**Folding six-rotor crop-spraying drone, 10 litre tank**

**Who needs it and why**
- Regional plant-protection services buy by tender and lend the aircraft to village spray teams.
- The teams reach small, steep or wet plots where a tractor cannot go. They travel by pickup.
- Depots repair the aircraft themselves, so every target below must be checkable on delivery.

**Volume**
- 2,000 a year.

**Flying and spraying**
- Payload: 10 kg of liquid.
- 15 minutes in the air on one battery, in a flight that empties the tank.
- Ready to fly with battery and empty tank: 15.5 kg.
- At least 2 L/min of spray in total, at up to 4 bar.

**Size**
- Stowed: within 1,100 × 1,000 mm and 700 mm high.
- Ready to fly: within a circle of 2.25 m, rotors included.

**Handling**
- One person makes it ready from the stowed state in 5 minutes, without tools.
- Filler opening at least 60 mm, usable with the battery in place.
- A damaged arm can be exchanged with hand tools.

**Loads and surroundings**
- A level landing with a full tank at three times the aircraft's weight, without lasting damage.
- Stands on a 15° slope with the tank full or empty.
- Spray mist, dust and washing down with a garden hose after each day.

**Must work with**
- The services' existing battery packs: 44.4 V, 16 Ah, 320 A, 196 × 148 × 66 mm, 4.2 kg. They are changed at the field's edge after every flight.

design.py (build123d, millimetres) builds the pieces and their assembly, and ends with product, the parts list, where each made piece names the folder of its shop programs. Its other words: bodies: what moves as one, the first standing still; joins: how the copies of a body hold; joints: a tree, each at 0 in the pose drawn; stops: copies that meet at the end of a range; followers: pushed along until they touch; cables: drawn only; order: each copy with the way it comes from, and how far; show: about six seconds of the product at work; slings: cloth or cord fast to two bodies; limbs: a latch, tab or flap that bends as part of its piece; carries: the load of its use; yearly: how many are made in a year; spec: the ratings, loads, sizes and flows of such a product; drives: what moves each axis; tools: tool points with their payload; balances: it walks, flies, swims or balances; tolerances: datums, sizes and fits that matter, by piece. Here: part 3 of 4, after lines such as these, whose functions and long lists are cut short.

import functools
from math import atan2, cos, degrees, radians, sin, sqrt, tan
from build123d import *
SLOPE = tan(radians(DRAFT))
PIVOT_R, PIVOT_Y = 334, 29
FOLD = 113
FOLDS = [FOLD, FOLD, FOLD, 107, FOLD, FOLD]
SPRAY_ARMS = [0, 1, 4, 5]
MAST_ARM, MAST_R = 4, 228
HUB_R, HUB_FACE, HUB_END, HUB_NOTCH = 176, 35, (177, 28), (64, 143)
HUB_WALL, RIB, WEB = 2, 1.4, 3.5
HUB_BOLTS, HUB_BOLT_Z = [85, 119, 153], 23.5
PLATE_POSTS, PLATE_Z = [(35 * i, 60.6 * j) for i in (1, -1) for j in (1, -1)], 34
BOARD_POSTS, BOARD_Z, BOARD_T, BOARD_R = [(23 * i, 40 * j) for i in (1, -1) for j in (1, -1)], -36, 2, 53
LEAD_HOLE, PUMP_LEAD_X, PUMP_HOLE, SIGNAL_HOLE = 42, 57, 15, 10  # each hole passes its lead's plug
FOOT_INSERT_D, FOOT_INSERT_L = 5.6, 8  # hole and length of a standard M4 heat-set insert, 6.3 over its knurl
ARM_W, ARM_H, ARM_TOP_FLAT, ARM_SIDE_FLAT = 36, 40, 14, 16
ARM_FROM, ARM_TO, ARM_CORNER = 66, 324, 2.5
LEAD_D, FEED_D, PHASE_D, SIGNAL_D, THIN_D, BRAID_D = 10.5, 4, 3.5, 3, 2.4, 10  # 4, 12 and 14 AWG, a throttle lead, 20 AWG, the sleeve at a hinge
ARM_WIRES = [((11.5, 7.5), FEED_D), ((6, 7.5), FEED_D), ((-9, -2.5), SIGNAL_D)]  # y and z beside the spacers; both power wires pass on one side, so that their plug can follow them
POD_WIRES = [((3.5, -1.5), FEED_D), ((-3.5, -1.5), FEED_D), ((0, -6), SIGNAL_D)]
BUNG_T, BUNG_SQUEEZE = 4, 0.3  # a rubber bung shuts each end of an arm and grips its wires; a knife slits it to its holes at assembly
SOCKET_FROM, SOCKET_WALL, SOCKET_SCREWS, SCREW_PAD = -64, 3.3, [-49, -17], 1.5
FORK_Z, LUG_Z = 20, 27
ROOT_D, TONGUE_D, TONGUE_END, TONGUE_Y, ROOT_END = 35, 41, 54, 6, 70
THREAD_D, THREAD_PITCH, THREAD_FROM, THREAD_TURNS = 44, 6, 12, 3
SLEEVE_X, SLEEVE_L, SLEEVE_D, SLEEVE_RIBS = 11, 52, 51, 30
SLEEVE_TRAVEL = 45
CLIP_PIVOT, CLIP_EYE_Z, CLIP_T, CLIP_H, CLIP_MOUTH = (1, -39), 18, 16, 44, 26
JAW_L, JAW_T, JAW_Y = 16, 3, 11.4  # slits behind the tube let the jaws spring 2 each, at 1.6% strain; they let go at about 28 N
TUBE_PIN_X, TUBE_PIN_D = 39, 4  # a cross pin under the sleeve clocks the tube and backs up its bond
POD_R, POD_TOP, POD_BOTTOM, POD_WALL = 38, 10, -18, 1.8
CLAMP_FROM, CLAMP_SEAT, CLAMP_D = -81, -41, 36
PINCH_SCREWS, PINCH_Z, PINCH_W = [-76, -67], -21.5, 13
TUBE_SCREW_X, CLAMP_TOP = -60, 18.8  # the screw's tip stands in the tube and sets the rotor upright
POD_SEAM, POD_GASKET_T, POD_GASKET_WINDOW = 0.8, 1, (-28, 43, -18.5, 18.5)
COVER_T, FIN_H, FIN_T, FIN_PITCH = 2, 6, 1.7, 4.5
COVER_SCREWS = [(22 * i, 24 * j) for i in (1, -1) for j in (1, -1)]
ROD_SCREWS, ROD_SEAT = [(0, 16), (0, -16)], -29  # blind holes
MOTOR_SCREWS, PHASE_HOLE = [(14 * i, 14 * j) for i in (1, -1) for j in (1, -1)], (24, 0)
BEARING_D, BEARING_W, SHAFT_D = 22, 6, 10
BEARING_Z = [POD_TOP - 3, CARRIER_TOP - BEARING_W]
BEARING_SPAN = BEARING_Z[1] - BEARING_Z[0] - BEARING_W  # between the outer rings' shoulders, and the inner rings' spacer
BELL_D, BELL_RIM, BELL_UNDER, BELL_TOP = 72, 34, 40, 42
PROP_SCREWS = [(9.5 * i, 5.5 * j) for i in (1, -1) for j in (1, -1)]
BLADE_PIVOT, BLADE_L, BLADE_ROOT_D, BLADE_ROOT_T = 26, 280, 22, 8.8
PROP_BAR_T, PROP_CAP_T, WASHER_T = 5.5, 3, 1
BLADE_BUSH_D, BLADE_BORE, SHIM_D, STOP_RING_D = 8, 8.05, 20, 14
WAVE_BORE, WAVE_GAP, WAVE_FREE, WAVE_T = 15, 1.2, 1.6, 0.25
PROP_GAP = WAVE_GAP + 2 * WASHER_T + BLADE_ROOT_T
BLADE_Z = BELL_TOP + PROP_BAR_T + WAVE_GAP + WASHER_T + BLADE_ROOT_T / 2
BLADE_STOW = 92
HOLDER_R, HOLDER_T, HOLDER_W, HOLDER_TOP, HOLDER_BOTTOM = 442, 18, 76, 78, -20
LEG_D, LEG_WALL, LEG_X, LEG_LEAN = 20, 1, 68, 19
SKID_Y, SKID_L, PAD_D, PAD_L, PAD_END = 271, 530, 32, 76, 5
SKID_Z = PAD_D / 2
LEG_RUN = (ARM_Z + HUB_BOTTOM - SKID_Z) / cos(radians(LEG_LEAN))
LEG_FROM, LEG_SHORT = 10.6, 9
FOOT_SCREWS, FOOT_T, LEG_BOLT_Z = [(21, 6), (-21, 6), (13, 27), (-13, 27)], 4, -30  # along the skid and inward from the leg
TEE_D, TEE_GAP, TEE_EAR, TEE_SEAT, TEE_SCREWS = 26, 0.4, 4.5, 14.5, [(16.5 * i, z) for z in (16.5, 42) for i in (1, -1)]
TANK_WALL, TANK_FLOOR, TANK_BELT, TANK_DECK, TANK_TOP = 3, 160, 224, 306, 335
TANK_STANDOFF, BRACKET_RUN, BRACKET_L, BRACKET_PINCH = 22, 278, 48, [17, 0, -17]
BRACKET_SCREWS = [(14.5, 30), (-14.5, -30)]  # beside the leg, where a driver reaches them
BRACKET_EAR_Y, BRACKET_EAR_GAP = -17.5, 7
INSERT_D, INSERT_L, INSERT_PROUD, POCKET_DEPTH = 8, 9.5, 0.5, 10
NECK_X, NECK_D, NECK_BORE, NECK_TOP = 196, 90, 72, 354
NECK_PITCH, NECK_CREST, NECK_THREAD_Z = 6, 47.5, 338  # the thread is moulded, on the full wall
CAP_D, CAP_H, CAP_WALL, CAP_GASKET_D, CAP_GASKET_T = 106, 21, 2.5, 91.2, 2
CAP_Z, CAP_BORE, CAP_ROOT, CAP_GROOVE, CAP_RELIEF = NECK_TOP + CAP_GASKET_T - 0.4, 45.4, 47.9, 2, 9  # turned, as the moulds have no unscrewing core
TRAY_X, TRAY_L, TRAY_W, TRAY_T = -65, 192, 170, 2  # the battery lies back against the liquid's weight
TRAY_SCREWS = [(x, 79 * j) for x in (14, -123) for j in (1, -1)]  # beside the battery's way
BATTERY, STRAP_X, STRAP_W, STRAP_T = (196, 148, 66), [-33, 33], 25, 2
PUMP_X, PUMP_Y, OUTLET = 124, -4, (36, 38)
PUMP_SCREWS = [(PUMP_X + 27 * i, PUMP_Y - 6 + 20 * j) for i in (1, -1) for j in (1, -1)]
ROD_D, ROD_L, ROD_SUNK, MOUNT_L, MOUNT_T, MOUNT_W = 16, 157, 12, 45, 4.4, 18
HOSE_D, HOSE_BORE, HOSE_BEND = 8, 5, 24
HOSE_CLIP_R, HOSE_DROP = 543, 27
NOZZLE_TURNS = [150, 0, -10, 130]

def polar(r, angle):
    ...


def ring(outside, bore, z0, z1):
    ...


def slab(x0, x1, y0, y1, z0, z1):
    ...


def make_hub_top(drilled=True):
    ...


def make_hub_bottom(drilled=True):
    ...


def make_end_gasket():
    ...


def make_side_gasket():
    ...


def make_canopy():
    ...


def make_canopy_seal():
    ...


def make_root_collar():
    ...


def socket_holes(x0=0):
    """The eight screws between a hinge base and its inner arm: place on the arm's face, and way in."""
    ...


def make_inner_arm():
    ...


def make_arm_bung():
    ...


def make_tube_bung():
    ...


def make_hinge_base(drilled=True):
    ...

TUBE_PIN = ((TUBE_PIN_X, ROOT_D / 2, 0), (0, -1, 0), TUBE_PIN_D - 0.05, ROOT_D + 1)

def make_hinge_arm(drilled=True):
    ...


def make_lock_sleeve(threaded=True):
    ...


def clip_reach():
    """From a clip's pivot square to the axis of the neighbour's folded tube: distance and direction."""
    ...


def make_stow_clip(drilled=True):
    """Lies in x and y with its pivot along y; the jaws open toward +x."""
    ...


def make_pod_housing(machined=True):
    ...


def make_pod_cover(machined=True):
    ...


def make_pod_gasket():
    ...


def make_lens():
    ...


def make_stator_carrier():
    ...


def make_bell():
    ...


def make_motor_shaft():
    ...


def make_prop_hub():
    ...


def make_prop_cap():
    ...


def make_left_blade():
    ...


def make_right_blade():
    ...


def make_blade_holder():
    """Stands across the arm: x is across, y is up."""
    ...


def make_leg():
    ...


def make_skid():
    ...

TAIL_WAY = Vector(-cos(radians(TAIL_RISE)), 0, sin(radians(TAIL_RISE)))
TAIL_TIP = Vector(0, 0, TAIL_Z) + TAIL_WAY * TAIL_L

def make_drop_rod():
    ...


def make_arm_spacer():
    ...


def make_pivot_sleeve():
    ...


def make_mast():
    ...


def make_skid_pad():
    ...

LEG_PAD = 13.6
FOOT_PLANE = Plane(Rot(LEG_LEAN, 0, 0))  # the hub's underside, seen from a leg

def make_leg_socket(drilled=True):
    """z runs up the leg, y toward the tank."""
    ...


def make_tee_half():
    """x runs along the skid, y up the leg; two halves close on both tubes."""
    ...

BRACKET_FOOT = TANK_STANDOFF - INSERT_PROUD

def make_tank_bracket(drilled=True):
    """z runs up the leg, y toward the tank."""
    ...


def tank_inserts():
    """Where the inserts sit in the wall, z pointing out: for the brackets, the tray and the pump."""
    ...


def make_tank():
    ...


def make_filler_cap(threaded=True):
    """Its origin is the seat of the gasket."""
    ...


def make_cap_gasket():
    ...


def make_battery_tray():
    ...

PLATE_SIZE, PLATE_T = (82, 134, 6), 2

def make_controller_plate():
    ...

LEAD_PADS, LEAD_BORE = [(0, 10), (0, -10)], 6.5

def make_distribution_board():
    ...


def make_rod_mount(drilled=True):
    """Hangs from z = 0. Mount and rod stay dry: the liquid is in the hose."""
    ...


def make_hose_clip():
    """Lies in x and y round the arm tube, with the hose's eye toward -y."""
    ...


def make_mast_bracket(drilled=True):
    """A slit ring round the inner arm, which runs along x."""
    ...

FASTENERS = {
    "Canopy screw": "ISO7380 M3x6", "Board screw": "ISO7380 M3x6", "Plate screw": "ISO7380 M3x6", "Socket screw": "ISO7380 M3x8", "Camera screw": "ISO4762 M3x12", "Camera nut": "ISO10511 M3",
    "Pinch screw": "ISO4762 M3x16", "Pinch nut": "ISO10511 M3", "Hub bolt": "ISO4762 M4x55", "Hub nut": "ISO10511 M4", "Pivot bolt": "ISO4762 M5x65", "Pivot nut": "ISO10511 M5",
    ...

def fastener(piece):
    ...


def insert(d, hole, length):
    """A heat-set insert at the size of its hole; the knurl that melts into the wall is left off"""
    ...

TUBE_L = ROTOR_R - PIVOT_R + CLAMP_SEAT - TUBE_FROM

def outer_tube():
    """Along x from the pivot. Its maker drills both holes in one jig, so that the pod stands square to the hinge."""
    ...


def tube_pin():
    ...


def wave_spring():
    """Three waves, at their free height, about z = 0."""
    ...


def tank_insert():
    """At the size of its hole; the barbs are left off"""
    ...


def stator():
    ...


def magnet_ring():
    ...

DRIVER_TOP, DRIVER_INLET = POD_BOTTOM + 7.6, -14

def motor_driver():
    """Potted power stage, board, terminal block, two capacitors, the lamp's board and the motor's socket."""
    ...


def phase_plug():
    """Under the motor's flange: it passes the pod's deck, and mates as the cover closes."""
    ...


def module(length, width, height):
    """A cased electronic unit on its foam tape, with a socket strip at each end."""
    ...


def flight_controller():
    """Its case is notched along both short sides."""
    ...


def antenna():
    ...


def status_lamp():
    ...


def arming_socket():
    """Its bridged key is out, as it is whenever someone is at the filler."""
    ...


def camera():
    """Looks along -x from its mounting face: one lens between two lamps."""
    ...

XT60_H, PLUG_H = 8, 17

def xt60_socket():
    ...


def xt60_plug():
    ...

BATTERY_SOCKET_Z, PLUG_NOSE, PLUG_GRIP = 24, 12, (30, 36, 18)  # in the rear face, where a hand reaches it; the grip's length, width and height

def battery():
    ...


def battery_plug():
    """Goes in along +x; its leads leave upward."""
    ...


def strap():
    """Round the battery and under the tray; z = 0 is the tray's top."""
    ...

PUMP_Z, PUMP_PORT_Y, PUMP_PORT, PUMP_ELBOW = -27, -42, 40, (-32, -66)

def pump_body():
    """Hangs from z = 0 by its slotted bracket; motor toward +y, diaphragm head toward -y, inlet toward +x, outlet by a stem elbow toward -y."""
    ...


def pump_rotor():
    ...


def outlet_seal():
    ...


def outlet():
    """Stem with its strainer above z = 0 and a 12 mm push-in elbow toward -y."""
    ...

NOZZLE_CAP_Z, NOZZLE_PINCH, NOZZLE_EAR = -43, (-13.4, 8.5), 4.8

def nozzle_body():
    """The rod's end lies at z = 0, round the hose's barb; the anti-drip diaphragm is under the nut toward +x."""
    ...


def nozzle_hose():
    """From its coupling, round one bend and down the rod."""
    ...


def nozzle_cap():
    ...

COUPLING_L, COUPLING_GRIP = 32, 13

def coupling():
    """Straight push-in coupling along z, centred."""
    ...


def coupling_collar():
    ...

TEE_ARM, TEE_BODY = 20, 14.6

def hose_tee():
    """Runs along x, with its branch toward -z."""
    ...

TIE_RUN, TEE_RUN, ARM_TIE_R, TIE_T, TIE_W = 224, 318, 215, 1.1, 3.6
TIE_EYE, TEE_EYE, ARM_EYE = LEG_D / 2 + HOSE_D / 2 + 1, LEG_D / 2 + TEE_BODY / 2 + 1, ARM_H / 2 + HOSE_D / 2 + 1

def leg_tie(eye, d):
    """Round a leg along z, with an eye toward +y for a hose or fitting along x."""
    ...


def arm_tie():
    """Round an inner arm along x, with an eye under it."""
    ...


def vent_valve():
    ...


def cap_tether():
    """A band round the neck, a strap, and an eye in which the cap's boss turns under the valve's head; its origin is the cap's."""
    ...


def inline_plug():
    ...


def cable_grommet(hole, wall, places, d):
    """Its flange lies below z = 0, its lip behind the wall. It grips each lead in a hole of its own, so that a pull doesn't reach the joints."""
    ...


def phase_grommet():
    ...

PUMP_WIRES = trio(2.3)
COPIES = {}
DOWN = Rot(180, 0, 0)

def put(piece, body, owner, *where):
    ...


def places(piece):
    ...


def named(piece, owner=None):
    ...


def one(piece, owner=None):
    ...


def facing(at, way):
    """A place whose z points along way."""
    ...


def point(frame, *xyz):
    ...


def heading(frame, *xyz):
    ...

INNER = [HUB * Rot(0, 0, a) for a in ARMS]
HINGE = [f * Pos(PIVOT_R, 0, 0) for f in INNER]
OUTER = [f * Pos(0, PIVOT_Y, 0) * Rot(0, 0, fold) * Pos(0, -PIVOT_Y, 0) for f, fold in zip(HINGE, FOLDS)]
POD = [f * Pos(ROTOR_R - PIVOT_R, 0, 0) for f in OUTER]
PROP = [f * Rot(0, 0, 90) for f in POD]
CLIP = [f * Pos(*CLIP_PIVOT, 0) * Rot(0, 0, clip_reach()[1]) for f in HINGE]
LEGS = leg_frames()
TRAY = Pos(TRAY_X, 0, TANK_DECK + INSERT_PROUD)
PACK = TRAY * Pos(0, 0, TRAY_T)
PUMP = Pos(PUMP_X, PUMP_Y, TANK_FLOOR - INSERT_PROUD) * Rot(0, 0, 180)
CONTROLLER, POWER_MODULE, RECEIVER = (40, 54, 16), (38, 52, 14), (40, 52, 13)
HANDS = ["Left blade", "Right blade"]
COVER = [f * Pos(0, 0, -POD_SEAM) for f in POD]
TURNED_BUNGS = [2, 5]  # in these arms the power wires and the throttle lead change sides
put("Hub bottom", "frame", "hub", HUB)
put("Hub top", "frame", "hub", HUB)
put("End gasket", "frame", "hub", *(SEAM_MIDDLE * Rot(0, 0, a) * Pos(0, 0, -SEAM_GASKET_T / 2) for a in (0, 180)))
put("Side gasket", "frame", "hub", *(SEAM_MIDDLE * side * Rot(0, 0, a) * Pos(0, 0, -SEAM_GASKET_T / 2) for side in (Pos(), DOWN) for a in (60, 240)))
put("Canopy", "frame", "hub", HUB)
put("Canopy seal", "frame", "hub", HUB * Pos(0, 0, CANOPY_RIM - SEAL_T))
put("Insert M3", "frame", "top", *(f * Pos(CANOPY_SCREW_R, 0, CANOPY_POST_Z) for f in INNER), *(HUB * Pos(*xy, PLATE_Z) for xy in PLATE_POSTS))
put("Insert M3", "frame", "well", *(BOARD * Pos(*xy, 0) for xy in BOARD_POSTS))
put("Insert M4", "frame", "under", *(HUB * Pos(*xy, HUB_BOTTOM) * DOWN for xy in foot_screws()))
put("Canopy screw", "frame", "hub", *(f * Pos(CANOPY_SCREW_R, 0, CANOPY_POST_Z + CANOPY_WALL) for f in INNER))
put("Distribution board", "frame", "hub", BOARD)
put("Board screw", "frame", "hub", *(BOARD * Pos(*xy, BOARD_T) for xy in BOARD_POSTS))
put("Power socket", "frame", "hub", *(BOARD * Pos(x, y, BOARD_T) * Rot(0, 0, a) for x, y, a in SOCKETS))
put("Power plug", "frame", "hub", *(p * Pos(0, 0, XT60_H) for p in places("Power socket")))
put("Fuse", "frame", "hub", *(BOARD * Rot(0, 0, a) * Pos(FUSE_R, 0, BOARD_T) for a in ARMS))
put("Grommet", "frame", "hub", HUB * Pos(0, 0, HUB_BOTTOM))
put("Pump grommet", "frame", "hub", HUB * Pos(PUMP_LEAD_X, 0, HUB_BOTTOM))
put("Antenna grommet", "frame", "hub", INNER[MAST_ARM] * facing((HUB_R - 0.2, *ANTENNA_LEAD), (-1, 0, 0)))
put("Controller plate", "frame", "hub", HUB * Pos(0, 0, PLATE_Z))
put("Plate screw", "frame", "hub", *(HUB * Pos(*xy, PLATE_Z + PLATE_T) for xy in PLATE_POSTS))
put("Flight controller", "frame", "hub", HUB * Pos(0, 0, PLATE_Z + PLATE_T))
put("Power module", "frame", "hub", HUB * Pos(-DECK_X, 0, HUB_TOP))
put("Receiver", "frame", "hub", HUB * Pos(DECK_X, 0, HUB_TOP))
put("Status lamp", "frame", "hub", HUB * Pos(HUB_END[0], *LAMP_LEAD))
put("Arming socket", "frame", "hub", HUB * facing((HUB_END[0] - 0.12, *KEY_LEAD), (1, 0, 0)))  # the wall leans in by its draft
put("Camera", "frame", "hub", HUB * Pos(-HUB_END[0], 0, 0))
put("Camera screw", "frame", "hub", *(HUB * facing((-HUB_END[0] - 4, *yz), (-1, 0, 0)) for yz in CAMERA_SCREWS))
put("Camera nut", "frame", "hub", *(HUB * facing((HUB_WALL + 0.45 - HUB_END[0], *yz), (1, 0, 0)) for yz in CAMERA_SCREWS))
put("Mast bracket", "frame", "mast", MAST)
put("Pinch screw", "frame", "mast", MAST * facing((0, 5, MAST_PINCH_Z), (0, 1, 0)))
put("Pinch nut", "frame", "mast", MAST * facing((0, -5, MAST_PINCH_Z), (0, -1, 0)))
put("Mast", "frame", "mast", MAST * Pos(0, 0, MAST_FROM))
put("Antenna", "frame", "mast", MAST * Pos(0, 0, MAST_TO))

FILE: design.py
for k, (inner, hinge, outer, pod, prop) in enumerate(zip(INNER, HINGE, OUTER, POD, PROP)):
    arm, rotor = f"arm {k + 1}", f"rotor {k + 1}"
    put("Inner arm", "frame", k, inner)
    put("Arm bung", "frame", k, inner * Location(Plane.YZ.offset(ARM_FROM + BUNG_T / 2)) * Rot(0, 180 * (k in TURNED_BUNGS), 0) * Pos(0, 0, -BUNG_T / 2))
    put("Root collar", "frame", k, inner * Pos(HUB_R, 0, 0))
    put("Arm spacer", "frame", k, *(inner * Pos(x, 0, -ARM_H / 2) for x in HUB_BOLTS))
    put("Hub bolt", "frame", k, *(inner * Pos(x, 0, HUB_BOLT_Z) for x in HUB_BOLTS))
    put("Hub nut", "frame", k, *(inner * Pos(x, 0, -HUB_BOLT_Z) * DOWN for x in HUB_BOLTS))
    put("Hinge base", "frame", k, hinge)
    put("Socket screw", "frame", k, *(hinge * facing(Vector(at) - Vector(way) * (SOCKET_WALL + SCREW_PAD), -Vector(way)) for at, way in socket_holes()))
    put("Pivot sleeve", "frame", k, hinge * Pos(0, PIVOT_Y, -LUG_Z))
    put("Pivot washer", "frame", k, *(hinge * Pos(0, PIVOT_Y, 0) * side * Pos(0, 0, LUG_Z) for side in (Pos(), DOWN)))
    put("Pivot bolt", "frame", k, hinge * Pos(0, PIVOT_Y, LUG_Z + WASHER_T))
    put("Pivot nut", "frame", k, hinge * Pos(0, PIVOT_Y, -LUG_Z - WASHER_T) * DOWN)
    put("Stow clip", f"clip {k + 1}", k, CLIP[k] * Rot(90, 0, 0))
    put("Clip bolt", f"clip {k + 1}", k, CLIP[k] * Pos(0, 0, CLIP_H / 2))
    put("Clip nut", f"clip {k + 1}", k, CLIP[k] * Pos(0, 0, -CLIP_H / 2) * DOWN)
    put("Hinge arm", arm, k, outer)
    put("Outer tube", arm, k, outer)
    put("Tube pin", arm, k, outer * facing(*TUBE_PIN[:2]))
    put("Tube bung", arm, k, pod * Location(Plane.YZ.offset(CLAMP_SEAT - BUNG_T)))
    put("Tube screw", arm, k, pod * Pos(TUBE_SCREW_X, 0, CLAMP_TOP))
    put("Lock sleeve", f"sleeve {k + 1}", k, outer * Pos(SLEEVE_X, 0, 0))
    put("Blade holder", f"holder {k + 1}", k, outer * Location(Plane.YZ.offset(HOLDER_R - PIVOT_R)))
    for piece in ("Pod housing", "Lens", "Stator carrier", "Stator", "Phase plug"):
        put(piece, arm, k, pod)
    for piece in ("Pod cover", "Motor driver"):
        put(piece, arm, k, COVER[k])
    put("Pod gasket", arm, k, pod * Pos(0, 0, POD_BOTTOM - (POD_SEAM + POD_GASKET_T) / 2))
    put("Phase grommet", arm, k, pod * Pos(*PHASE_HOLE, POD_TOP))
    put("Clamp screw", arm, k, *(pod * facing((x, -PINCH_W / 2, PINCH_Z), (0, -1, 0)) for x in PINCH_SCREWS))
    put("Cover screw", arm, k, *(COVER[k] * Pos(*xy, POD_BOTTOM - COVER_T) * DOWN for xy in COVER_SCREWS))
    put("Motor screw", arm, k, *(pod * Pos(*xy, POD_TOP - 3) * DOWN for xy in MOTOR_SCREWS))
    put("Bearing outer ring", arm, k, *(pod * Pos(0, 0, z) for z in BEARING_Z))
    put("Bearing inner ring", rotor, k, *(pod * Pos(0, 0, z) for z in BEARING_Z))
    for piece in ("Bell", "Magnet ring", "Motor shaft"):
        put(piece, rotor, k, prop)
    put("Bearing spacer", rotor, k, pod * Pos(0, 0, BEARING_Z[0] + BEARING_W))
    put("Shaft washer", rotor, k, pod * Pos(0, 0, BEARING_Z[0]) * DOWN)
    put("Shaft screw", rotor, k, pod * Pos(0, 0, BEARING_Z[0] - WASHER_T) * DOWN)
    put("Prop hub", rotor, k, prop * Pos(0, 0, BELL_TOP))
    cap = prop * Pos(0, 0, BELL_TOP + PROP_BAR_T + PROP_GAP)
    put("Prop cap", rotor, k, cap)
    put("Prop screw", rotor, k, *(cap * Pos(*xy, PROP_CAP_T) for xy in PROP_SCREWS))
    for side, j in (("a", 1), ("b", -1)):
        pivot = pod * Pos(0, BLADE_PIVOT * j, BLADE_Z)
        seat = pivot * Pos(0, 0, -BLADE_ROOT_T / 2 - WASHER_T - WAVE_GAP)
        put("Blade screw", rotor, k, seat * Pos(0, 0, PROP_GAP + PROP_CAP_T))
        put("Blade bush", rotor, k, seat)
        put("Stop ring", rotor, k, seat)
        put("Wave washer", rotor, k, seat * Pos(0, 0, WAVE_GAP / 2))
        put("Blade washer", rotor, k, seat * Pos(0, 0, WAVE_GAP), pivot * Pos(0, 0, BLADE_ROOT_T / 2))
        put(HANDS[k % 2], f"blade {k + 1}{side}", k, pivot * Rot(0, 0, (90 + BLADE_STOW) * j))

for k, nozzle_turn in zip(SPRAY_ARMS, NOZZLE_TURNS):
    arm, mount = f"arm {k + 1}", COVER[k] * Pos(0, 0, ROD_SEAT)
    nozzle = mount * Pos(0, 0, -ROD_SUNK - ROD_L) * Rot(0, 0, nozzle_turn)
    put("Hose clip", arm, k, OUTER[k] * Location(Plane.YZ.offset(HOSE_CLIP_R - PIVOT_R)))
    put("Rod mount", arm, k, mount)
    put("Mount screw", arm, k, *(mount * Pos(*xy, -MOUNT_T) * DOWN for xy in ROD_SCREWS))
    put("Drop rod", arm, k, mount * Pos(0, 0, -ROD_SUNK - ROD_L))
    put("Nozzle hose", arm, k, mount)
    put("Nozzle body", arm, k, nozzle)
    put("Pinch screw", arm, f"nozzle {k}", nozzle * facing((NOZZLE_PINCH[0], NOZZLE_EAR, NOZZLE_PINCH[1]), (0, 1, 0)))
    put("Pinch nut", arm, f"nozzle {k}", nozzle * facing((NOZZLE_PINCH[0], -NOZZLE_EAR, NOZZLE_PINCH[1]), (0, -1, 0)))
    put("Nozzle cap", arm, k, nozzle * Pos(0, 0, NOZZLE_CAP_Z))
    put("Coupling", arm, k, mount * facing(TAIL_TIP + TAIL_WAY * (COUPLING_L / 2 - COUPLING_GRIP), TAIL_WAY))

SIDES = {"near": -1, "far": 1}
SIDE_COUPLING, TEE_OFFSET = (-5, 196, 231), 17
TEE_LEGS, TIED_ARMS = {"near": 0, "far": 3}, [0, 5]
for side, j in SIDES.items():
    put("Coupling", "frame", side, facing((SIDE_COUPLING[0], SIDE_COUPLING[1] * j, SIDE_COUPLING[2]), (-1, 0, 0.12)))
    tie = LEGS[TEE_LEGS[side]] * Pos(0, 0, TEE_RUN) * Rot(0, 0, 180)
    put("Tee tie", "frame", side, tie)
    put("Hose tee", "frame", side, tie * Pos(TEE_OFFSET * j, TEE_EYE, 0))
    put("Skid", "frame", side, Location(Plane((-SKID_L / 2, SKID_Y * j, SKID_Z), (0, *polar(1, LEG_LEAN * j)), (1, 0, 0))))
    put("Skid pad", "frame", side, *(facing(((SKID_L / 2 + PAD_END) * i, SKID_Y * j, SKID_Z), (-i, 0, 0)) for i in (1, -1)))
put("Hose tie", "frame", "near", LEGS[1] * Pos(0, 0, TIE_RUN))
put("Hose tie", "frame", "far", LEGS[2] * Pos(0, 0, TIE_RUN))
put("Hose tee", "frame", "pump", PUMP * Location(Plane((PUMP_ELBOW[0], PUMP_ELBOW[1] - TEE_ARM, PUMP_Z), (0, -1, 0), (-1, 0, 0))))
for k in TIED_ARMS:
    put("Arm tie", "frame", k, INNER[k] * Pos(ARM_TIE_R, 0, 0))
for body, owner, place in COPIES["Coupling"]:
    put("Coupling collar", body, owner, *(place * end * Pos(0, 0, COUPLING_L / 2) for end in (Pos(), DOWN)))

for n, leg in enumerate(LEGS):
    top, bracket = leg * Pos(0, 0, LEG_RUN), leg * Pos(0, 0, BRACKET_RUN)
    i = 1 if n % 2 else -1  # the heads look away from the other leg of the pair
    put("Leg", "frame", n, leg * Pos(0, 0, LEG_FROM))
    put("Leg socket", "frame", n, top)
    put("Foot screw", "frame", n, *(top * Location(FOOT_PLANE) * Pos(*xy, -FOOT_T) * DOWN for xy in FOOT_SCREWS))
    put("Leg bolt", "frame", n, top * facing((LEG_PAD * i, 0, LEG_BOLT_Z), (i, 0, 0)))
    put("Leg nut", "frame", n, top * facing((-LEG_PAD * i, 0, LEG_BOLT_Z), (-i, 0, 0)))
    put("Tee half", "frame", n, *(leg * Rot(0, 0, a) * Rot(90, 0, 0) for a in (0, 180)))
    put("Pinch screw", "frame", f"tee {n}", *(leg * facing((x, -TEE_EAR, z), (0, -1, 0)) for x, z in TEE_SCREWS))
    put("Pinch nut", "frame", f"tee {n}", *(leg * facing((x, TEE_EAR, z), (0, 1, 0)) for x, z in TEE_SCREWS))
    put("Skid bolt", "frame", n, leg * facing((0, -TEE_SEAT, 0), (0, -1, 0)))
    put("Pinch nut", "frame", f"tee {n}", leg * facing((0, TEE_SEAT, 0), (0, 1, 0)))
    put("Tank bracket", "frame", n, bracket)
    put("Pinch screw", "frame", f"bracket {n}", *(bracket * facing(((5 - abs(z) * SLOPE) * i, BRACKET_EAR_Y, z), (i, 0, 0)) for z in BRACKET_PINCH))
    put("Pinch nut", "frame", f"bracket {n}", *(bracket * facing(((abs(z) * SLOPE - 5) * i, BRACKET_EAR_Y, z), (-i, 0, 0)) for z in BRACKET_PINCH))
    put("Tank screw", "frame", n, *(bracket * facing((x, BRACKET_FOOT - 3.5, z), (0, -1, 0)) for x, z in BRACKET_SCREWS))

put("Tank", "frame", "tank", Pos())
put("Tank insert", "frame", "tank", *tank_inserts())
put("Outlet seal", "frame", "tank", Pos(*OUTLET, TANK_FLOOR))
put("Outlet", "frame", "tank", Pos(*OUTLET, TANK_FLOOR) * Rot(0, 0, 90))
put("Pump plug", "frame", "tank", facing((182, 22, 428), (0.25, 0.3, 1)))
put("Cap gasket", "cap", "tank", Pos(NECK_X, 0, NECK_TOP - 0.2))
put("Filler cap", "cap", "tank", Pos(NECK_X, 0, CAP_Z))
put("Vent valve", "cap", "tank", Pos(NECK_X, 0, CAP_Z))
put("Cap tether", "frame", "tank", Pos(NECK_X, 0, CAP_Z))
put("Battery tray", "frame", "tank", TRAY)
put("Tank screw", "frame", "tray", *(Pos(*xy, TANK_DECK + INSERT_PROUD + TRAY_T) for xy in TRAY_SCREWS))
put("Pump body", "frame", "tank", PUMP)
put("Pump rotor", "pump", "tank", PUMP)
put("Tank screw", "frame", "pump", *(Pos(*xy, TANK_FLOOR - INSERT_PROUD - 3) * DOWN for xy in PUMP_SCREWS))
put("Battery", "frame", "tank", PACK)
put("Battery plug", "frame", "tank", PACK * Pos(-BATTERY[0] / 2, 0, BATTERY_SOCKET_Z))
put("Strap", "frame", "tank", *(PACK * Pos(x, 0, 0) for x in STRAP_X))


def each(piece, shape):
    return [place * shape for place in places(piece)]


if __name__ == "__main__":
    assembly = Compound(children=[
        *each("Hub bottom", make_hub_bottom()),  # Hub bottom
        *each("Hub top", make_hub_top()),  # Hub top
        *each("Arm spacer", make_arm_spacer()),  # Arm spacer
        *each("Pivot sleeve", make_pivot_sleeve()),  # Pivot sleeve
        *each("End gasket", make_end_gasket()),  # End gasket
        *each("Side gasket", make_side_gasket()),  # Side gasket
        *each("Arm bung", make_arm_bung()),  # Arm bung
        *each("Tube bung", make_tube_bung()),  # Tube bung
        *each("Pod gasket", make_pod_gasket()),  # Pod gasket
        *each("Canopy", make_canopy()),  # Canopy
        *each("Canopy seal", make_canopy_seal()),  # Canopy seal
        *each("Distribution board", make_distribution_board()),  # Distribution board
        *each("Controller plate", make_controller_plate()),  # Controller plate
        *each("Mast bracket", make_mast_bracket()),  # Mast bracket
        *each("Mast", make_mast()),  # Mast
        *each("Inner arm", make_inner_arm()),  # Inner arm
        *each("Root collar", make_root_collar()),  # Root collar
        *each("Hinge base", make_hinge_base()),  # Hinge base
        *each("Stow clip", make_stow_clip()),  # Stow clip
        *each("Hinge arm", make_hinge_arm()),  # Hinge arm
        *each("Lock sleeve", make_lock_sleeve()),  # Lock sleeve
        *each("Blade holder", make_blade_holder()),  # Blade holder
        *each("Pod housing", make_pod_housing()),  # Pod housing
        *each("Pod cover", make_pod_cover()),  # Pod cover
        *each("Lens", make_lens()),  # Lens
        *each("Stator carrier", make_stator_carrier()),  # Stator carrier
        *each("Bell", make_bell()),  # Bell
        *each("Motor shaft", make_motor_shaft()),  # Motor shaft
        *each("Prop hub", make_prop_hub()),  # Prop hub
        *each("Prop cap", make_prop_cap()),  # Prop cap
        *each("Hose clip", make_hose_clip()),  # Hose clip

        *each("Rod mount", make_rod_mount()),  # Rod mount
        *each("Drop rod", make_drop_rod()),  # Drop rod
        *each("Skid", make_skid()),  # Skid
        *each("Skid pad", make_skid_pad()),  # Skid pad
        *each("Leg", make_leg()),  # Leg
        *each("Leg socket", make_leg_socket()),  # Leg socket
        *each("Tee half", make_tee_half()),  # Tee half
        *each("Tank bracket", make_tank_bracket()),  # Tank bracket
        *each("Tank", make_tank()),  # Tank
        *each("Cap gasket", make_cap_gasket()),  # Cap gasket
        *each("Filler cap", make_filler_cap()),  # Filler cap
        *each("Battery tray", make_battery_tray()),  # Battery tray
        *each("Left blade", make_left_blade()),  # Left blade
        *each("Right blade", make_right_blade()),  # Right blade
        *each("Outer tube", outer_tube()),  # Outer tube
        *each("Tube pin", tube_pin()),  # Tube pin
        *each("Stator", stator()),  # Stator
        *each("Magnet ring", magnet_ring()),  # Magnet ring
        *each("Bearing outer ring", ring(BEARING_D, 13.9, 0, BEARING_W)),  # Bearing outer ring
        *each("Bearing inner ring", ring(13.8, SHAFT_D, 0, BEARING_W)),  # Bearing inner ring
        *each("Bearing spacer", ring(13, SHAFT_D + 0.1, 0, BEARING_SPAN)),  # Bearing spacer
        *each("Shaft washer", ring(12, 4.3, 0, WASHER_T)),  # Shaft washer
        *each("Phase plug", phase_plug()),  # Phase plug
        *each("Motor driver", motor_driver()),  # Motor driver
        *each("Flight controller", flight_controller()),  # Flight controller
        *each("Power module", module(*POWER_MODULE)),  # Power module
        *each("Receiver", module(*RECEIVER)),  # Receiver
        *each("Antenna", antenna()),  # Antenna
        *each("Status lamp", status_lamp()),  # Status lamp
        *each("Arming socket", arming_socket()),  # Arming socket
        *each("Camera", camera()),  # Camera
        *each("Power socket", xt60_socket()),  # Power socket
        *each("Power plug", xt60_plug()),  # Power plug
        *each("Fuse", slab(-3.5, 3.5, -6, 6, 0, 5)),  # Fuse
        *each("Grommet", cable_grommet(LEAD_HOLE, HUB_WALL, LEAD_PADS, LEAD_D)),  # Grommet
        *each("Pump grommet", cable_grommet(PUMP_HOLE, HUB_WALL, PUMP_WIRES, THIN_D)),  # Pump grommet
        *each("Phase grommet", phase_grommet()),  # Phase grommet
        *each("Battery", battery()),  # Battery
        *each("Battery plug", battery_plug()),  # Battery plug
        *each("Strap", strap()),  # Strap
        *each("Pump body", pump_body()),  # Pump body
        *each("Pump rotor", pump_rotor()),  # Pump rotor
        *each("Pump plug", inline_plug()),  # Pump plug
        *each("Outlet seal", outlet_seal()),  # Outlet seal
        *each("Outlet", outlet()),  # Outlet
        *each("Nozzle body", nozzle_body()),  # Nozzle body
        *each("Nozzle cap", nozzle_cap()),  # Nozzle cap
        *each("Nozzle hose", nozzle_hose()),  # Nozzle hose
        *each("Coupling", coupling()),  # Coupling
        *each("Coupling collar", coupling_collar()),  # Coupling collar
        *each("Hose tee", hose_tee()),  # Hose tee
        *each("Hose tie", leg_tie(TIE_EYE, HOSE_D)),  # Hose tie
        *each("Tee tie", leg_tie(TEE_EYE, TEE_BODY)),  # Tee tie
        *each("Arm tie", arm_tie()),  # Arm tie
        *each("Vent valve", vent_valve()),  # Vent valve
        *each("Cap tether", cap_tether()),  # Cap tether
        *each("Antenna grommet", cable_grommet(SIGNAL_HOLE, HUB_WALL - 0.1, [(0, 0)], SIGNAL_D)),  # Antenna grommet
        *each("Tank insert", tank_insert()),  # Tank insert
        *each("Pivot washer", ring(10, 5.3, 0, WASHER_T)),  # Pivot washer
        *each("Insert M3", insert(3, 4, 5)),  # Insert M3
        *each("Insert M4", insert(4, FOOT_INSERT_D, FOOT_INSERT_L)),  # Insert M4
        *each("Blade washer", ring(SHIM_D, 8.4, 0, WASHER_T)),  # Blade washer
        *each("Stop ring", ring(STOP_RING_D, BLADE_BUSH_D + 0.1, 0, WASHER_T)),  # Stop ring
        *each("Wave washer", wave_spring()),  # Wave washer
        *each("Blade bush", ring(BLADE_BUSH_D, 5.2, 0, PROP_GAP)),  # Blade bush
        *each("Canopy screw", fastener("Canopy screw")),  # Canopy screw
        *each("Board screw", fastener("Board screw")),  # Board screw
        *each("Plate screw", fastener("Plate screw")),  # Plate screw
        *each("Camera screw", fastener("Camera screw")),  # Camera screw
        *each("Camera nut", fastener("Camera nut")),  # Camera nut
        *each("Pinch screw", fastener("Pinch screw")),  # Pinch screw
        *each("Pinch nut", fastener("Pinch nut")),  # Pinch nut
        *each("Hub bolt", fastener("Hub bolt")),  # Hub bolt
        *each("Hub nut", fastener("Hub nut")),  # Hub nut
        *each("Socket screw", fastener("Socket screw")),  # Socket screw
        *each("Pivot bolt", fastener("Pivot bolt")),  # Pivot bolt
        *each("Pivot nut", fastener("Pivot nut")),  # Pivot nut
        *each("Clip bolt", fastener("Clip bolt")),  # Clip bolt
        *each("Clip nut", fastener("Clip nut")),  # Clip nut
        *each("Clamp screw", fastener("Clamp screw")),  # Clamp screw
        *each("Cover screw", fastener("Cover screw")),  # Cover screw
        *each("Motor screw", fastener("Motor screw")),  # Motor screw
        *each("Prop screw", fastener("Prop screw")),  # Prop screw
        *each("Blade screw", fastener("Blade screw")),  # Blade screw
        *each("Mount screw", fastener("Mount screw")),  # Mount screw
        *each("Foot screw", fastener("Foot screw")),  # Foot screw
        *each("Leg bolt", fastener("Leg bolt")),  # Leg bolt
        *each("Leg nut", fastener("Leg nut")),  # Leg nut
        *each("Skid bolt", fastener("Skid bolt")),  # Skid bolt
        *each("Tank screw", fastener("Tank screw")),  # Tank screw
        *each("Tube screw", fastener("Tube screw")),  # Tube screw
        *each("Shaft screw", fastener("Shaft screw")),  # Shaft screw
    ])

NYLON, BLACK = "PA6-GF30", "#1d1f21 plastic"
ANODISED, PAINTED = "#202225 anodised", "#202225 paint"
MADE = {
    "Hub top": (NYLON, BLACK), "Hub bottom": (NYLON, BLACK), "Canopy": ("ASA", "white plastic"), "Canopy seal": ("foam", "black rubber"), "Root collar": ("rubber EPDM", "black rubber"),
    "End gasket": ("foam", "black rubber"), "Side gasket": ("foam", "black rubber"),
    "Arm bung": ("rubber EPDM", "black rubber"), "Tube bung": ("rubber EPDM", "black rubber"), "Pod gasket": ("rubber EPDM", "black rubber"),
    "Distribution board": ("FR4", "black plastic"),
    "Controller plate": ("phenolic laminate", BLACK), "Battery tray": ("phenolic laminate", BLACK),
    "Inner arm": ("aluminium 6063-T6", ANODISED),  # an extruded profile
    "Hinge base": (NYLON, BLACK), "Hinge arm": (NYLON, BLACK), "Lock sleeve": (NYLON, BLACK), "Stow clip": ("PA6", BLACK),
    "Arm spacer": ("aluminium 6061-T6", "aluminium"), "Pivot sleeve": ("stainless steel 304", "stainless steel"),
    "Pod housing": ("aluminium A380", PAINTED), "Pod cover": ("aluminium A380", PAINTED), "Lens": ("PC", "clear"),
    "Stator carrier": ("aluminium 6061-T6", ANODISED), "Bell": ("aluminium 6061-T6", ANODISED), "Motor shaft": ("stainless steel 420", "stainless steel"),
    "Prop hub": ("aluminium 7075-T6", ANODISED), "Prop cap": ("aluminium 6061-T6", ANODISED),
    "Left blade": (NYLON, "#3c4245 plastic"), "Right blade": (NYLON, "#3c4245 plastic"),
    "Blade holder": ("foam", "#242526 plastic"),
    "Leg": ("aluminium 6061-T6", ANODISED), "Skid": ("aluminium 6061-T6", ANODISED), "Skid pad": ("foam", "black rubber"),
    "Leg socket": (NYLON, BLACK), "Tee half": (NYLON, BLACK), "Tank bracket": (NYLON, BLACK),
    "Tank": ("HDPE", "#eef0ec plastic"), "Filler cap": ("PP", BLACK), "Cap gasket": ("rubber EPDM", "black rubber"),
    "Rod mount": (NYLON, BLACK), "Drop rod": ("aluminium 6061-T6", ANODISED), "Hose clip": ("PA6", BLACK),
    "Mast bracket": (NYLON, BLACK), "Mast": ("aluminium 6061-T6", ANODISED),
}
pieces = {name: {"folder": name.lower().replace(" ", "_"), "material": material, "finish": finish} for name, (material, finish) in MADE.items()}
pieces |= {name: {"bought": size, "finish": "stainless steel"} for name, size in FASTENERS.items()}


def bought(name, finish, material, grams, **more):
    return {"bought": name, "finish": finish, "material": material, "grams": grams, **more}


def thread(male, d, pitch, a, b):
    return {"male": male, "d": d, "pitch": pitch, "from": list(a), "to": list(b)}


MOTOR = "frameless brushless outrunner motor 6215, 24 slots, 28 poles, 180 rpm/V, 44.4 V 2200 W peak"
PUMP_UNIT = "diaphragm pump with brushless motor, driver, bracket and internal bypass valve opening at 4 bar, 44.4 V 60 W, 5 L/min"
NOZZLE = "anti-drip spray nozzle with pinch collar for 16 mm rod and barb for 8 x 5 hose, 110 degrees, 0.6 L/min"
PUSH_IN = "push-in hose coupling 8 mm"
pieces |= {
    "Outer tube": bought(f"carbon fibre tube 30 x 27 x {TUBE_L}, cut and jig-drilled", "#222426 plastic", "carbon fibre", 68), "Tube pin": {"bought": f"ISO2338 {TUBE_PIN_D}x{ROOT_D}", "finish": "stainless steel"},
    "Stator": bought(MOTOR, "copper", "copper", 190), "Magnet ring": bought(MOTOR, "blackened steel", "steel", 88),
    "Bearing outer ring": {"bought": "BEARING 6900"}, "Bearing inner ring": {"bought": "BEARING 6900"},
    "Bearing spacer": bought("ground bearing spacer 13 x 10.1 x 16", "aluminium", "aluminium 6061-T6", 2.3), "Shaft washer": bought("large washer ISO 7093 M4, 12 x 4.3 x 1", "stainless steel", "stainless steel 304", 0.8),
    "Phase plug": bought("MT60 motor plug, 3 poles 60 A", "#e8b21c plastic", "PA6", 4),
    "Motor driver": bought("potted field-oriented motor driver with lamp and MT60 socket, 44.4 V 80 A", "#16301e plastic", "FR4", 48),
    "Flight controller": bought("flight controller with two inertial sensors and barometer, 8 motor outputs, 5 V 3 W", BLACK, "aluminium", 56),
    "Power module": bought("power module, 44.4 V to 5 V 3 A and 12 V 2 A, fused, with voltage sensing", BLACK, "aluminium", 40),
    "Receiver": bought("radio receiver 2.4 GHz with video link, 12 V 2 W", "#2b3038 plastic", "ABS", 30),
    "Antenna": bought("dual-constellation satellite antenna with compass, 5 V 0.5 W", "white plastic", "ABS", 45),
    "Status lamp": bought("status lamp module 5 V 0.5 W", "#b9bdbd plastic", "PC", 6),
    "Arming socket": bought("sealed two-pole arming socket with bridged pull-out key", "#c0281e plastic", "PA6", 2),
    "Fuse": bought("surface-mount power fuse 80 A, 75 V DC", "white plastic", "FR4", 1),
    "Camera": bought("camera module with two lamps, 12 V 5 W", BLACK, "ABS", 95),
    "Power socket": bought("XT60 board socket 60 A", "#e8b21c plastic", "PA6", 4), "Power plug": bought("XT60 cable plug 60 A", "#e8b21c plastic", "PA6", 4),
    "Pump plug": bought("sealed in-line plug and socket, 3 poles 10 A", "#2e2a1c plastic", "PA6", 9),
    "Grommet": bought("split cable grommet 42, two holes of 10.5", "black rubber", "rubber EPDM", 6), "Pump grommet": bought("split cable grommet 15, three holes of 2.4", "black rubber", "rubber EPDM", 1),
    "Antenna grommet": bought("split cable grommet 10, one hole of 3", "black rubber", "rubber EPDM", 0.5), "Phase grommet": bought("sleeve grommet 11, three holes of 3.5", "black rubber", "rubber EPDM", 0.4),
    "Battery": bought("lithium polymer battery 12S 44.4 V 16 Ah 20C with protection board, thermistor and socket in a moulded end cap", "#26282b plastic", "battery", 4200),
    "Battery plug": bought("anti-spark battery plug for 4 AWG leads, 180 A, 350 A for 30 s", "#3a3424 plastic", "PA6", 40),
    "Strap": bought("hook-and-loop battery strap 25 x 500 with buckle", "black fabric", "fabric", 14),
    "Pump body": bought(PUMP_UNIT, BLACK, "PA6-GF30", 300), "Pump rotor": bought(PUMP_UNIT, "steel", "steel", 90),
    "Outlet": bought("tank outlet with strainer and 12 mm push-in elbow", BLACK, "PP", 16), "Outlet seal": bought("top-hat tank grommet 20 x 16", "black rubber", "rubber EPDM", 2),
    "Nozzle body": bought(NOZZLE, BLACK, "acetal (POM)", 28), "Nozzle cap": bought(NOZZLE, "#0fa577 plastic", "acetal (POM)", 6),
    "Nozzle hose": bought("polyurethane hose 8 x 5 x 165, 10 bar", "clear", "TPU", 6),
    "Coupling": bought(PUSH_IN, BLACK, "acetal (POM)", 5), "Coupling collar": bought(PUSH_IN, "#3d4fa8 plastic", "acetal (POM)", 0.5),
    "Hose tee": bought("push-in hose tee 8 mm", BLACK, "acetal (POM)", 9),
    **{name: bought(f"cable tie 3.6 x {length}", BLACK, "PA6", 0.8, flexible=True) for name, length in (("Hose tie", 120), ("Tee tie", 150), ("Arm tie", 200))},
    "Vent valve": bought("duckbill vent valve 4 mm with a 28 mm head", "black rubber", "rubber EPDM", 2), "Cap tether": bought("cap retaining strap with band for a 90 mm neck", BLACK, "TPU", 6),
    "Tank insert": bought("barbed heat-set insert for soft plastics M4 x 9.5, 8.8 outside, for an 8 hole", "stainless steel", "stainless steel 316", 3, threads=[thread(False, 4, 0.7, (0, 0, INSERT_PROUD), (0, 0, INSERT_PROUD - INSERT_L))]),
    "Blade bush": bought("plain spacer 8 x 5.2 x 12", "stainless steel", "stainless steel 303", 2.7), "Blade washer": bought("nylon shim washer 8.4 x 20 x 1", BLACK, "PA6", 0.3),
    "Wave washer": bought("wave spring washer 15 x 20 x 0.25, free height 1.6, 60 N/mm", "stainless steel", "stainless spring steel 301", 0.3, flexible=True),
    "Stop ring": bought("shim ring DIN 988 8 x 14 x 1", "stainless steel", "stainless steel 304", 0.8),
    "Insert M4": bought("knurled heat-set insert M4 x 8, 6.3 outside, for a 5.6 hole", "brass", "brass C360", 1, threads=[thread(False, 4, 0.7, (0, 0, 0), (0, 0, -FOOT_INSERT_L))]),
    "Insert M3": {"bought": "INSERT M3x5"}, "Pivot washer": {"bought": "ISO7089 M5", "finish": "stainless steel"},
}

bodies = {"frame": []}
for piece, copies in COPIES.items():
    for name, (body, _, _) in zip(named(piece), copies):
        bodies.setdefault(body, []).append(name)

UP, UNDER = [0, 0, 1], [0, 0, -1]
SIX = range(6)

# An outer tube is bonded and pinned in its hinge arm; the pod is pinched on it, and a screw's tip in the tube keeps the pod from rolling or sliding
# Tee halves clamp the skid as well as the leg; leg bolts and skid bolts are cross pins, and their lock nuts are only drawn snug
joins = [[n, one("Hub top"), "press"] for n in named("Insert M3", "top")] + [[n, one("Hub bottom"), "press"] for n in named("Insert M3", "well") + named("Insert M4") + named("Grommet") + named("Pump grommet")]
joins += [[n, one("Hub bottom"), "glue"] for n in named("End gasket") + named("Side gasket")]
joins += [[n, one("Distribution board"), "solder"] for n in named("Power socket") + named("Fuse")] + [[a, b, "press"] for a, b in zip(named("Power plug"), named("Power socket"))]
joins += [[one(a), one(b), how] for a, b, how in (
    ("Canopy seal", "Canopy", "glue"), ("Flight controller", "Controller plate", "glue"), ("Power module", "Hub top", "glue"), ("Receiver", "Hub top", "glue"), ("Status lamp", "Hub top", "glue"), ("Arming socket", "Hub top", "glue"),
    ("Mast", "Mast bracket", "glue"), ("Antenna", "Mast", "glue"), ("Outlet seal", "Tank", "press"), ("Outlet", "Outlet seal", "press"), ("Cap gasket", "Filler cap", "press"),
    ("Vent valve", "Filler cap", "press"), ("Antenna grommet", "Hub top", "press"), ("Battery plug", "Battery", "press"), ("Cap tether", "Tank", "tie"))]
joins += [[one("Mast bracket"), one("Inner arm", MAST_ARM), "clamp"]] + [[n, one("Tank"), "press"] for n in named("Tank insert")]
joins += [[n, one("Battery"), "tie"] for n in named("Strap")] + [[n, leg, "tie"] for n, leg in zip(named("Hose tie"), named("Leg")[1:3])]
joins += [[one("Tee tie", side), held, "tie"] for side, n in TEE_LEGS.items() for held in (one("Leg", n), one("Hose tee", side))] + [[one("Hose tee", "pump"), one("Pump body"), "press"]]
for k in SIX:
    joins += [[a, one(b, k), how] for piece, b, how in (
        ("Root collar", "Inner arm", "press"), ("Arm tie", "Inner arm", "tie"), ("Outer tube", "Hinge arm", "glue"), ("Pod housing", "Outer tube", "clamp"), ("Lens", "Pod housing", "glue"),
        ("Motor driver", "Pod cover", "glue"), ("Phase grommet", "Stator carrier", "press"), ("Stator", "Stator carrier", "glue"), ("Bearing outer ring", "Stator carrier", "press"),
        ("Magnet ring", "Bell", "glue"), ("Motor shaft", "Bell", "press"), ("Phase plug", "Stator carrier", "glue"), ("Phase plug", "Motor driver", "press"),
        ("Tube pin", "Hinge arm", "press"), ("Arm bung", "Inner arm", "press"), ("Tube bung", "Outer tube", "press"), ("Hose clip", "Outer tube", "glue"), ("Drop rod", "Rod mount", "glue"),
        ("Nozzle body", "Drop rod", "clamp"), ("Nozzle cap", "Nozzle body", "press"), ("Nozzle hose", "Nozzle body", "press"), ("Coupling", "Nozzle hose", "press")) for a in named(piece, k)]
for n in range(4):
    skid = named("Skid")[n // 2]
    joins += [[half, one("Leg", n), "clamp"] for half in named("Tee half", n)] + [[one("Tank bracket", n), one("Leg", n), "clamp"], [named("Skid pad")[n], skid, "press"]]

# A straightened arm is locked by its sleeve, screwed back over the tongue until the cone binds, up to 3 mm past 0; a folded arm is held by the next clip's jaws. Only the stops are listed
SLEEVE_OFF = 360 * SLEEVE_TRAVEL / THREAD_PITCH
HOLDER_OFF = 38
AJAR = -35  # an arm swung so far frees the hinge and the clip of the next
CLIP_RANGE, CLIP_BACK = [-153, 52], -100
BLADE_RANGES = {(0, "a"): [-189, 3], (0, "b"): [-3, 187], (1, "a"): [-187, 3], (1, "b"): [-3, 189]}  # from the stowed place, through the flying one, to the hub's block
joints, stops, drives, limbs, followers = [], [], [], [], []
JAW_ROOT = clip_reach()[0] - JAW_L + 0.5
for k in SIX:
    n, before = k + 1, (k - 1) % 6 + 1
    along, fold = heading(OUTER[k], 1, 0, 0), f"fold {n}"
    opened = {f"sleeve {n}": SLEEVE_OFF, f"fold {before}": AJAR}
    freed = {fold: AJAR, f"holder {n}.slide": HOLDER_OFF, f"holder {n}.turn": 180}
    joints += [
        {"name": fold, "type": "hinge", "on": "frame", "moves": f"arm {n}", "at": point(HINGE[k], 0, PIVOT_Y, 0), "axis": UP, "range": [-FOLDS[k], FOLD - FOLDS[k]], "after": opened},
        {"name": f"sleeve {n}", "type": "screw", "on": f"arm {n}", "moves": f"sleeve {n}", "at": point(OUTER[k], 0, 0, 0), "axis": along, "pitch": THREAD_PITCH, "range": [0, SLEEVE_OFF], "comes_out": True},
        {"name": f"holder {n}", "type": "turn-slide", "on": f"arm {n}", "moves": f"holder {n}", "at": point(OUTER[k], HOLDER_R - PIVOT_R, 0, 0), "axis": [-v for v in along],
         "range": {"slide": [0, HOLDER_OFF], "turn": [0, 180]}, "after": {f"holder {n}.slide": HOLDER_OFF, fold: AJAR}, "holds_by": [one("Blade holder", k), one("Outer tube", k)]},
        {"name": f"clip {n}", "type": "hinge", "on": "frame", "moves": f"clip {n}", "at": point(CLIP[k], 0, 0, 0), "axis": UP, "range": CLIP_RANGE, "after": {f"fold {before}": AJAR}, "holds_by": [one("Stow clip", k), one("Hinge base", k)]},
        {"name": f"rotor {n}", "type": "hinge", "on": f"arm {n}", "moves": f"rotor {n}", "at": point(POD[k], 0, 0, BELL_TOP), "axis": UP, "after": freed},
    ]
    stops += [{"joint": fold, "at": -FOLDS[k], "between": [one("Hinge arm", k), one("Hinge base", k)]}, {"joint": fold, "at": FOLD - FOLDS[k], "between": [one("Outer tube", k), one("Stow clip", n % 6)]}]
    for side, j in (("top", 1), ("bottom", -1)):
        ys = (JAW_Y - 0.8) * j, CLIP_H / 2 * j
        limbs.append({"name": f"{side} jaw {n}", "of": one("Stow clip", k), "box": [[JAW_ROOT, min(ys), -CLIP_T], [JAW_ROOT + 50, max(ys), CLIP_T]],
                      "at": point(CLIP[k], JAW_ROOT, 0, (JAW_Y + JAW_T / 2) * j), "axis": heading(CLIP[k], 0, -j, 0), "range": [0, 5.2]})
        followers.append({"joint": f"{side} jaw {n}", "between": [one("Stow clip", k), one("Outer tube", before - 1)], "toward": -1})
    drives.append({"joint": f"rotor {n}", "by": [one("Stator", k), one("Magnet ring", k)], "rated": 1.3, "peak": 2.9, "speed": 6200 * 6})
    for i, (side, j) in enumerate((("a", 1), ("b", -1))):
        joints.append({"name": f"blade {n}{side}", "type": "hinge", "on": f"rotor {n}", "moves": f"blade {n}{side}", "at": point(POD[k], 0, BLADE_PIVOT * j, BLADE_Z), "axis": UP,
                       "range": BLADE_RANGES[k % 2, side], "after": freed, "holds_by": [named("Blade washer", k)[2 * i], named(HANDS[k % 2], k)[i]]})
joints += [{"name": "pump", "type": "hinge", "on": "frame", "moves": "pump", "at": point(PUMP, 0, 0, PUMP_Z), "axis": [0, 1, 0]},
           {"name": "filler cap", "type": "screw", "on": "frame", "moves": "cap", "at": [NECK_X, 0, NECK_TOP], "axis": UP, "pitch": NECK_PITCH, "range": [0, 360 * CAP_H / NECK_PITCH], "comes_out": True}]
drives.append({"joint": "pump", "by": [one("Pump body"), one("Pump rotor")], "rated": 0.13, "peak": 0.3, "speed": 3500 * 6})


def step(copies, way=None, travel=30, **more):
    return {"put": copies if isinstance(copies, list) else [copies], **({"from": way, "travel": travel} if way else {}), **more}


def driven(copies, travel=30, sense=1):
    """Steps that bring screws, nuts and the like in along their own axes."""
    ways = {}
    for name in copies:
        piece, _, number = name.rpartition("-")
        ways.setdefault(tuple(heading(places(piece)[int(number) - 1], 0, 0, sense)), []).append(name)
    return [step(names, list(way), travel) for way, names in ways.items()]


def group(name, *steps):
    return {"group": name, "steps": list(steps)}


def clip_bolt_steps(k):
    return driven(named("Clip bolt", k), 55) + driven(named("Clip nut", k), 12)


def moves(*legs):
    return [[round(v * length, 3) for v in way] for way, length in legs]


def root_steps(k):
    out, back = heading(INNER[k], 1, 0, 0), heading(INNER[k], -1, 0, 0)
    clip = [] if FOLDS[k - 1] == FOLD else [step(named("Stow clip", k), heading(CLIP[k], 1, 0, 0), 30), *clip_bolt_steps(k)]
    mast = [step(named("Mast bracket"), back, 190), *driven(named("Pinch screw", "mast")), *driven(named("Pinch nut", "mast"))] if k == MAST_ARM else []
    return [group(f"root {k + 1}", step(named("Inner arm", k)), step(named("Hinge base", k), out, 70), *driven(named("Socket screw", k), 12), *mast,
                  step(named("Root collar", k), back, 135), *clip),
            step(f"@root {k + 1}", UP, 60), step(named("Arm spacer", k), UP, 45)]


def arm_steps(k):
    n, out, aside = k + 1, heading(OUTER[k], 1, 0, 0), heading(OUTER[k], 0, -1, 0)
    rings = [[a, b] for a, b in zip(named("Bearing outer ring", k), named("Bearing inner ring", k))]
    clip = [step(named("Hose clip", k), out, 140)] if k in SPRAY_ARMS else []
    stowed = [step(named("Stow clip", n % 6), out, 140)] if FOLDS[k] == FOLD else []
    return [group(f"bell {n}", step(named("Bell", k)), step(named("Magnet ring", k), UNDER, 12), step(named("Motor shaft", k), UP, 45)),
            group(f"motor {n}", step(named("Stator carrier", k)), step(rings[0], UNDER, 12), step(named("Bearing spacer", k), UP, 30), step(rings[1], UP, 12), step(named("Phase grommet", k), UP, 25), step(named("Stator", k), UP, 25),
                  step(named("Phase plug", k), UNDER, 10), step(f"@bell {n}", UP, 45), *driven(named("Shaft washer", k), 10), *driven(named("Shaft screw", k), 15)),
            group(f"cover {n}", step(named("Pod cover", k)), step(named("Motor driver", k), UP, 10), step(named("Pod gasket", k), UP, 25)),
            group(f"pod {n}", step(named("Pod housing", k)), step(f"@motor {n}", UP, 30), *driven(named("Motor screw", k), 40), step(named("Lens", k), out, 12), step(f"@cover {n}", UNDER, 35), *driven(named("Cover screw", k), 20)),
            group(f"outer {n}", step(named("Hinge arm", k)), step(named("Outer tube", k), out, 85), *driven(named("Tube pin", k), 40, -1),
                  step(named("Lock sleeve", k), path=moves((out, 24), (out, 300)), lead=THREAD_PITCH, at=point(OUTER[k], 0, 0, 0)),
                  *clip, *stowed, step(named("Tube bung", k), out, 10), step(f"@pod {n}", out, 50), *driven(named("Tube screw", k), 10), *driven(named("Clamp screw", k), 20)),
            step(f"@outer {n}", path=moves((aside, 28), (UP, 120))), *driven(named("Pivot sleeve", k), 60), *driven(named("Pivot washer", k), 10), *driven(named("Pivot bolt", k), 70), *driven(named("Pivot nut", k), 15), *(clip_bolt_steps(n % 6) if stowed else [])]


def bung_step(k):
    return step(named("Arm bung", k), path=moves((heading(INNER[k], -1, 0, 0), 16), (UP, 60)))


def prop_steps(k):
    shims = named("Blade washer", k)
    stack = [*(named(piece, k) for piece in ("Prop hub", "Blade bush", "Stop ring", "Wave washer")), shims[::2], named(HANDS[k % 2], k), shims[1::2], named("Prop cap", k)]
    return [*(step(layer, UP, 25) for layer in stack), *driven(named("Prop screw", k) + named("Blade screw", k), 30), step(named("Blade holder", k), path=moves((heading(OUTER[k], -1, 0, 0), HOLDER_OFF), (UP, 100)))]


def coupling_with_collars(owner):
    return named("Coupling", owner) + named("Coupling collar", owner)


def spray_steps(k):
    tail = heading(one_place("Coupling", k), 0, 0, 1)
    return [step(named("Rod mount", k), UNDER), *driven(named("Mount screw", k), 15), step(named("Drop rod", k), UNDER, 45), step(named("Nozzle hose", k), in_place="threaded"),
            step(coupling_with_collars(k), tail, 22), step(named("Nozzle body", k), UNDER, 20), step(named("Nozzle cap", k), UNDER, 15),
            *driven(named("Pinch screw", f"nozzle {k}"), 20), *driven(named("Pinch nut", f"nozzle {k}"), 12)]


def one_place(piece, owner):
    return next(place for _, whose, place in COPIES[piece] if whose == owner)


def leg_steps(n):
    down = heading(LEGS[n], 0, 0, -1)
    return [group(f"leg {n + 1}", step(named("Leg", n)), step(named("Tank bracket", n), heading(LEGS[n], 0, 0, 1), 200)), step(f"@leg {n + 1}", down, 40), *driven(named("Leg bolt", n), 40), *driven(named("Leg nut", n), 12)]


def bracket_steps(n):
    """A bracket is drawn onto the tank before it is pinched on its leg."""
    return [*driven(named("Tank screw", n), 50), *driven(named("Pinch screw", f"bracket {n}"), 20), *driven(named("Pinch nut", f"bracket {n}"), 12)]


def skid_steps(side, legs):
    halves = [named("Tee half", n) for n in legs]
    return [*driven([h[0] for h in halves]), step(named("Skid", side), heading(LEGS[legs[0]], 0, 1, 0), 30), *driven([h[1] for h in halves]),
            *driven([s for n in legs for s in named("Pinch screw", f"tee {n}") + named("Skid bolt", n)], 40), *driven([s for n in legs for s in named("Pinch nut", f"tee {n}")], 12), *driven(named("Skid pad", side), 80, -1)]


order = [step(named("Hub bottom")), *driven(named("Insert M3", "well") + named("Insert M4"), 12), *(s for k in SIX for s in root_steps(k)), step(named("End gasket") + named("Side gasket"), UP, 40),
         group("upper hub", step(named("Hub top")), *driven(named("Insert M3", "top"), 12)), step("@upper hub", UP, 60), *driven(named("Hub bolt"), 60), *driven(named("Hub nut"), 30),
         step(named("Leg socket"), UNDER, 20), *driven(named("Foot screw"), 60),
         group("board", step(named("Distribution board")), step(named("Power socket") + named("Fuse"), UP, 10)), step("@board", UP, 85), *driven(named("Board screw"), 80),
         step(named("Grommet") + named("Pump grommet"), UNDER, 10), *(s for n in range(4) for s in leg_steps(n)), *skid_steps("near", (0, 1)), *skid_steps("far", (2, 3)),
         group("cap", step(named("Filler cap")), step(named("Cap gasket"), UNDER, 30)),
         group("tray", step(named("Battery tray")), step(named("Strap"), in_place="threaded")),
         group("tank", step(named("Tank")), *driven(named("Tank insert"), 16), step(named("Outlet seal"), UNDER, 10), step(named("Outlet"), UNDER, 30), step(named("Pump body") + named("Pump rotor"), UNDER), *driven(named("Tank screw", "pump"), 18),
               step("@tray", UP, 40), *driven(named("Tank screw", "tray"), 18), step("@cap", UP, 25, lead=NECK_PITCH, at=[NECK_X, 0, NECK_TOP]),
               step(named("Cap tether"), in_place="opened"), step(named("Vent valve"), UP, 20)),
         step("@tank", path=moves((UNDER, 40), ([1, 0, 0], 450))), *(s for n in range(4) for s in bracket_steps(n)),
         step(named("Camera"), [-1, 0, 0]), *driven(named("Camera screw"), 50), step(named("Camera nut"), path=[[5.5, 0, 0], [0, 0, 40]]), step(named("Status lamp") + named("Arming socket"), [1, 0, 0], 12),
         *(s for k in SIX for s in arm_steps(k)), *(bung_step(k) for k in SIX), step(named("Power plug"), UP, 70),
         step(named("Controller plate"), UP, 15), *driven(named("Plate screw"), 12), step(named("Flight controller") + named("Power module") + named("Receiver"), UP, 20),
         step(named("Mast"), UP, 30), step(named("Antenna"), UP, 15), *driven(named("Antenna grommet"), 8, -1),
         group("lid", step(named("Canopy")), step(named("Canopy seal"), UNDER, 10)), step("@lid", UP, 50), *driven(named("Canopy screw"), 15),
         *(s for k in SPRAY_ARMS for s in spray_steps(k)), *(s for k in SIX for s in prop_steps(k)),
         *(step(coupling_with_collars(side), [0, j, 0], 40) for side, j in SIDES.items()), *(step(named("Hose tee", side), [0, j, 0], 40) for side, j in SIDES.items()),
         step(named("Hose tie") + named("Tee tie") + named("Arm tie"), in_place="tied"), step(named("Hose tee", "pump"), [0, 1, 0], 20), step(named("Pump plug"), [1, 0, 0], 30),
         step(named("Battery"), [-1, 0, 0], 330), step(named("Battery plug"), [-1, 0, 0], 20)]

WORLD = Pos()
RED, WIRE, CLEAR = "#c0281e plastic", "black rubber", "clear"


def via(body, frame, *marks):
    """Points of a cable on one body: (place, direction) in a frame."""
    return [[body, point(frame, *at), heading(frame, *way)] for at, way in marks]


def cable(d, finish, *runs):
    return {"d": d, "finish": finish, "through": [p for run in runs for p in run]}


X, Y, Z = (1, 0, 0), (0, 1, 0), (0, 0, 1)
NX, NY, NZ = (-1, 0, 0), (0, -1, 0), (0, 0, -1)
PLUG_TOP = BOARD_Z + BOARD_T + XT60_H + PLUG_H
PORT_X, PORT_Z = CONTROLLER[0] / 2 - 1, PLATE_Z + PLATE_T + 8

# Supply rails
#   44.4 V: battery, 16 Ah, 320 A at 20C. Anti-spark plug at the tail (180 A, 350 A for 30 s; the only isolator) and two 4 AWG leads, gripped by their grommet, to the varnished distribution board.
#           80 A hovering with a full tank, 45 A with an empty one, 302 A with all six drivers at their limit: plug, leads and board carry that. The pack's protection board stands for a main fuse.
#   44.4 V: board to each of six motor drivers by an XT60 plug and two 12 AWG wires in the arm; 13 A in the hover, 50 A peak, limited by the driver. Each branch has an 80 A fuse on the board, which only a short blows.
#           Each driver to its stator by an MT60 plug and three 14 AWG wires; 25 A at the rated torque, 55 A at the peak.
#   44.4 V: board to the pump's driver by a 4 A fuse, an XT60 plug, two 20 AWG wires and an in-line plug; 1.4 A.
#   44.4 V: board to the power module by a 2 A fuse, an XT60 plug and two 20 AWG wires; 0.4 A.
#   5 V, 3 A: power module to the flight controller, which feeds antenna and status lamp through their leads. The same lead brings it the battery's voltage.
#   12 V, 2 A: power module to the camera and its lamps, and on to the receiver with the video lead.
# Signals: one throttle lead from the controller to each motor driver and to the pump; one lead from the receiver. The drivers read the rotors' place from the windings.
# The pilot stops the drives by radio, and a driver stops when its throttle signal is lost; there are no brakes, encoders, fans or stop button.
# On the ground the controller sends no throttle signal while the arming key is out, nor after it goes in until the pilot arms afresh by radio; in flight it ignores the key.
HARNESS, PIN_PASS = [(2, 1), (-2, 1), (0, -2)], 7.5  # y and z of an arm's three wires in their sleeve, which passes over the tube's pin


def over_hinge(k, y=0, z=0):
    return via("frame", HINGE[k], ((-50, y, z), X), ((-14, y, z), X)) + via(f"arm {k + 1}", OUTER[k], ((8, y, z + 2), X), ((TUBE_PIN_X, y, z + PIN_PASS), X), ((ROOT_END, y, z + PIN_PASS), X))


def along_arm(k, wire, side=1):
    """From bung to bung and on to the driver. What a fold draws out of the tubes lies in waves in both when the arm is straight."""
    (y0, z0), (y, z), (y1, z1) = ((across * side, up) for across, up in (ARM_WIRES[wire][0], HARNESS[wire], POD_WIRES[wire][0]))
    arm = f"arm {k + 1}"
    return (via("frame", INNER[k], ((ARM_FROM - 2, y0, z0), X), ((165, y0, z0), X), ((205, y, z - 8), X), ((245, y, z + 8), X)) + over_hinge(k, y, z)
            + via(arm, OUTER[k], ((130, y, z - 6), X), ((190, y, z + 6), X), ((250, y, z - 6), X)) + via(arm, POD[k], ((CLAMP_SEAT - 10, y1, z1), X), ((DRIVER_INLET, y1, z1), X)))


cables = []
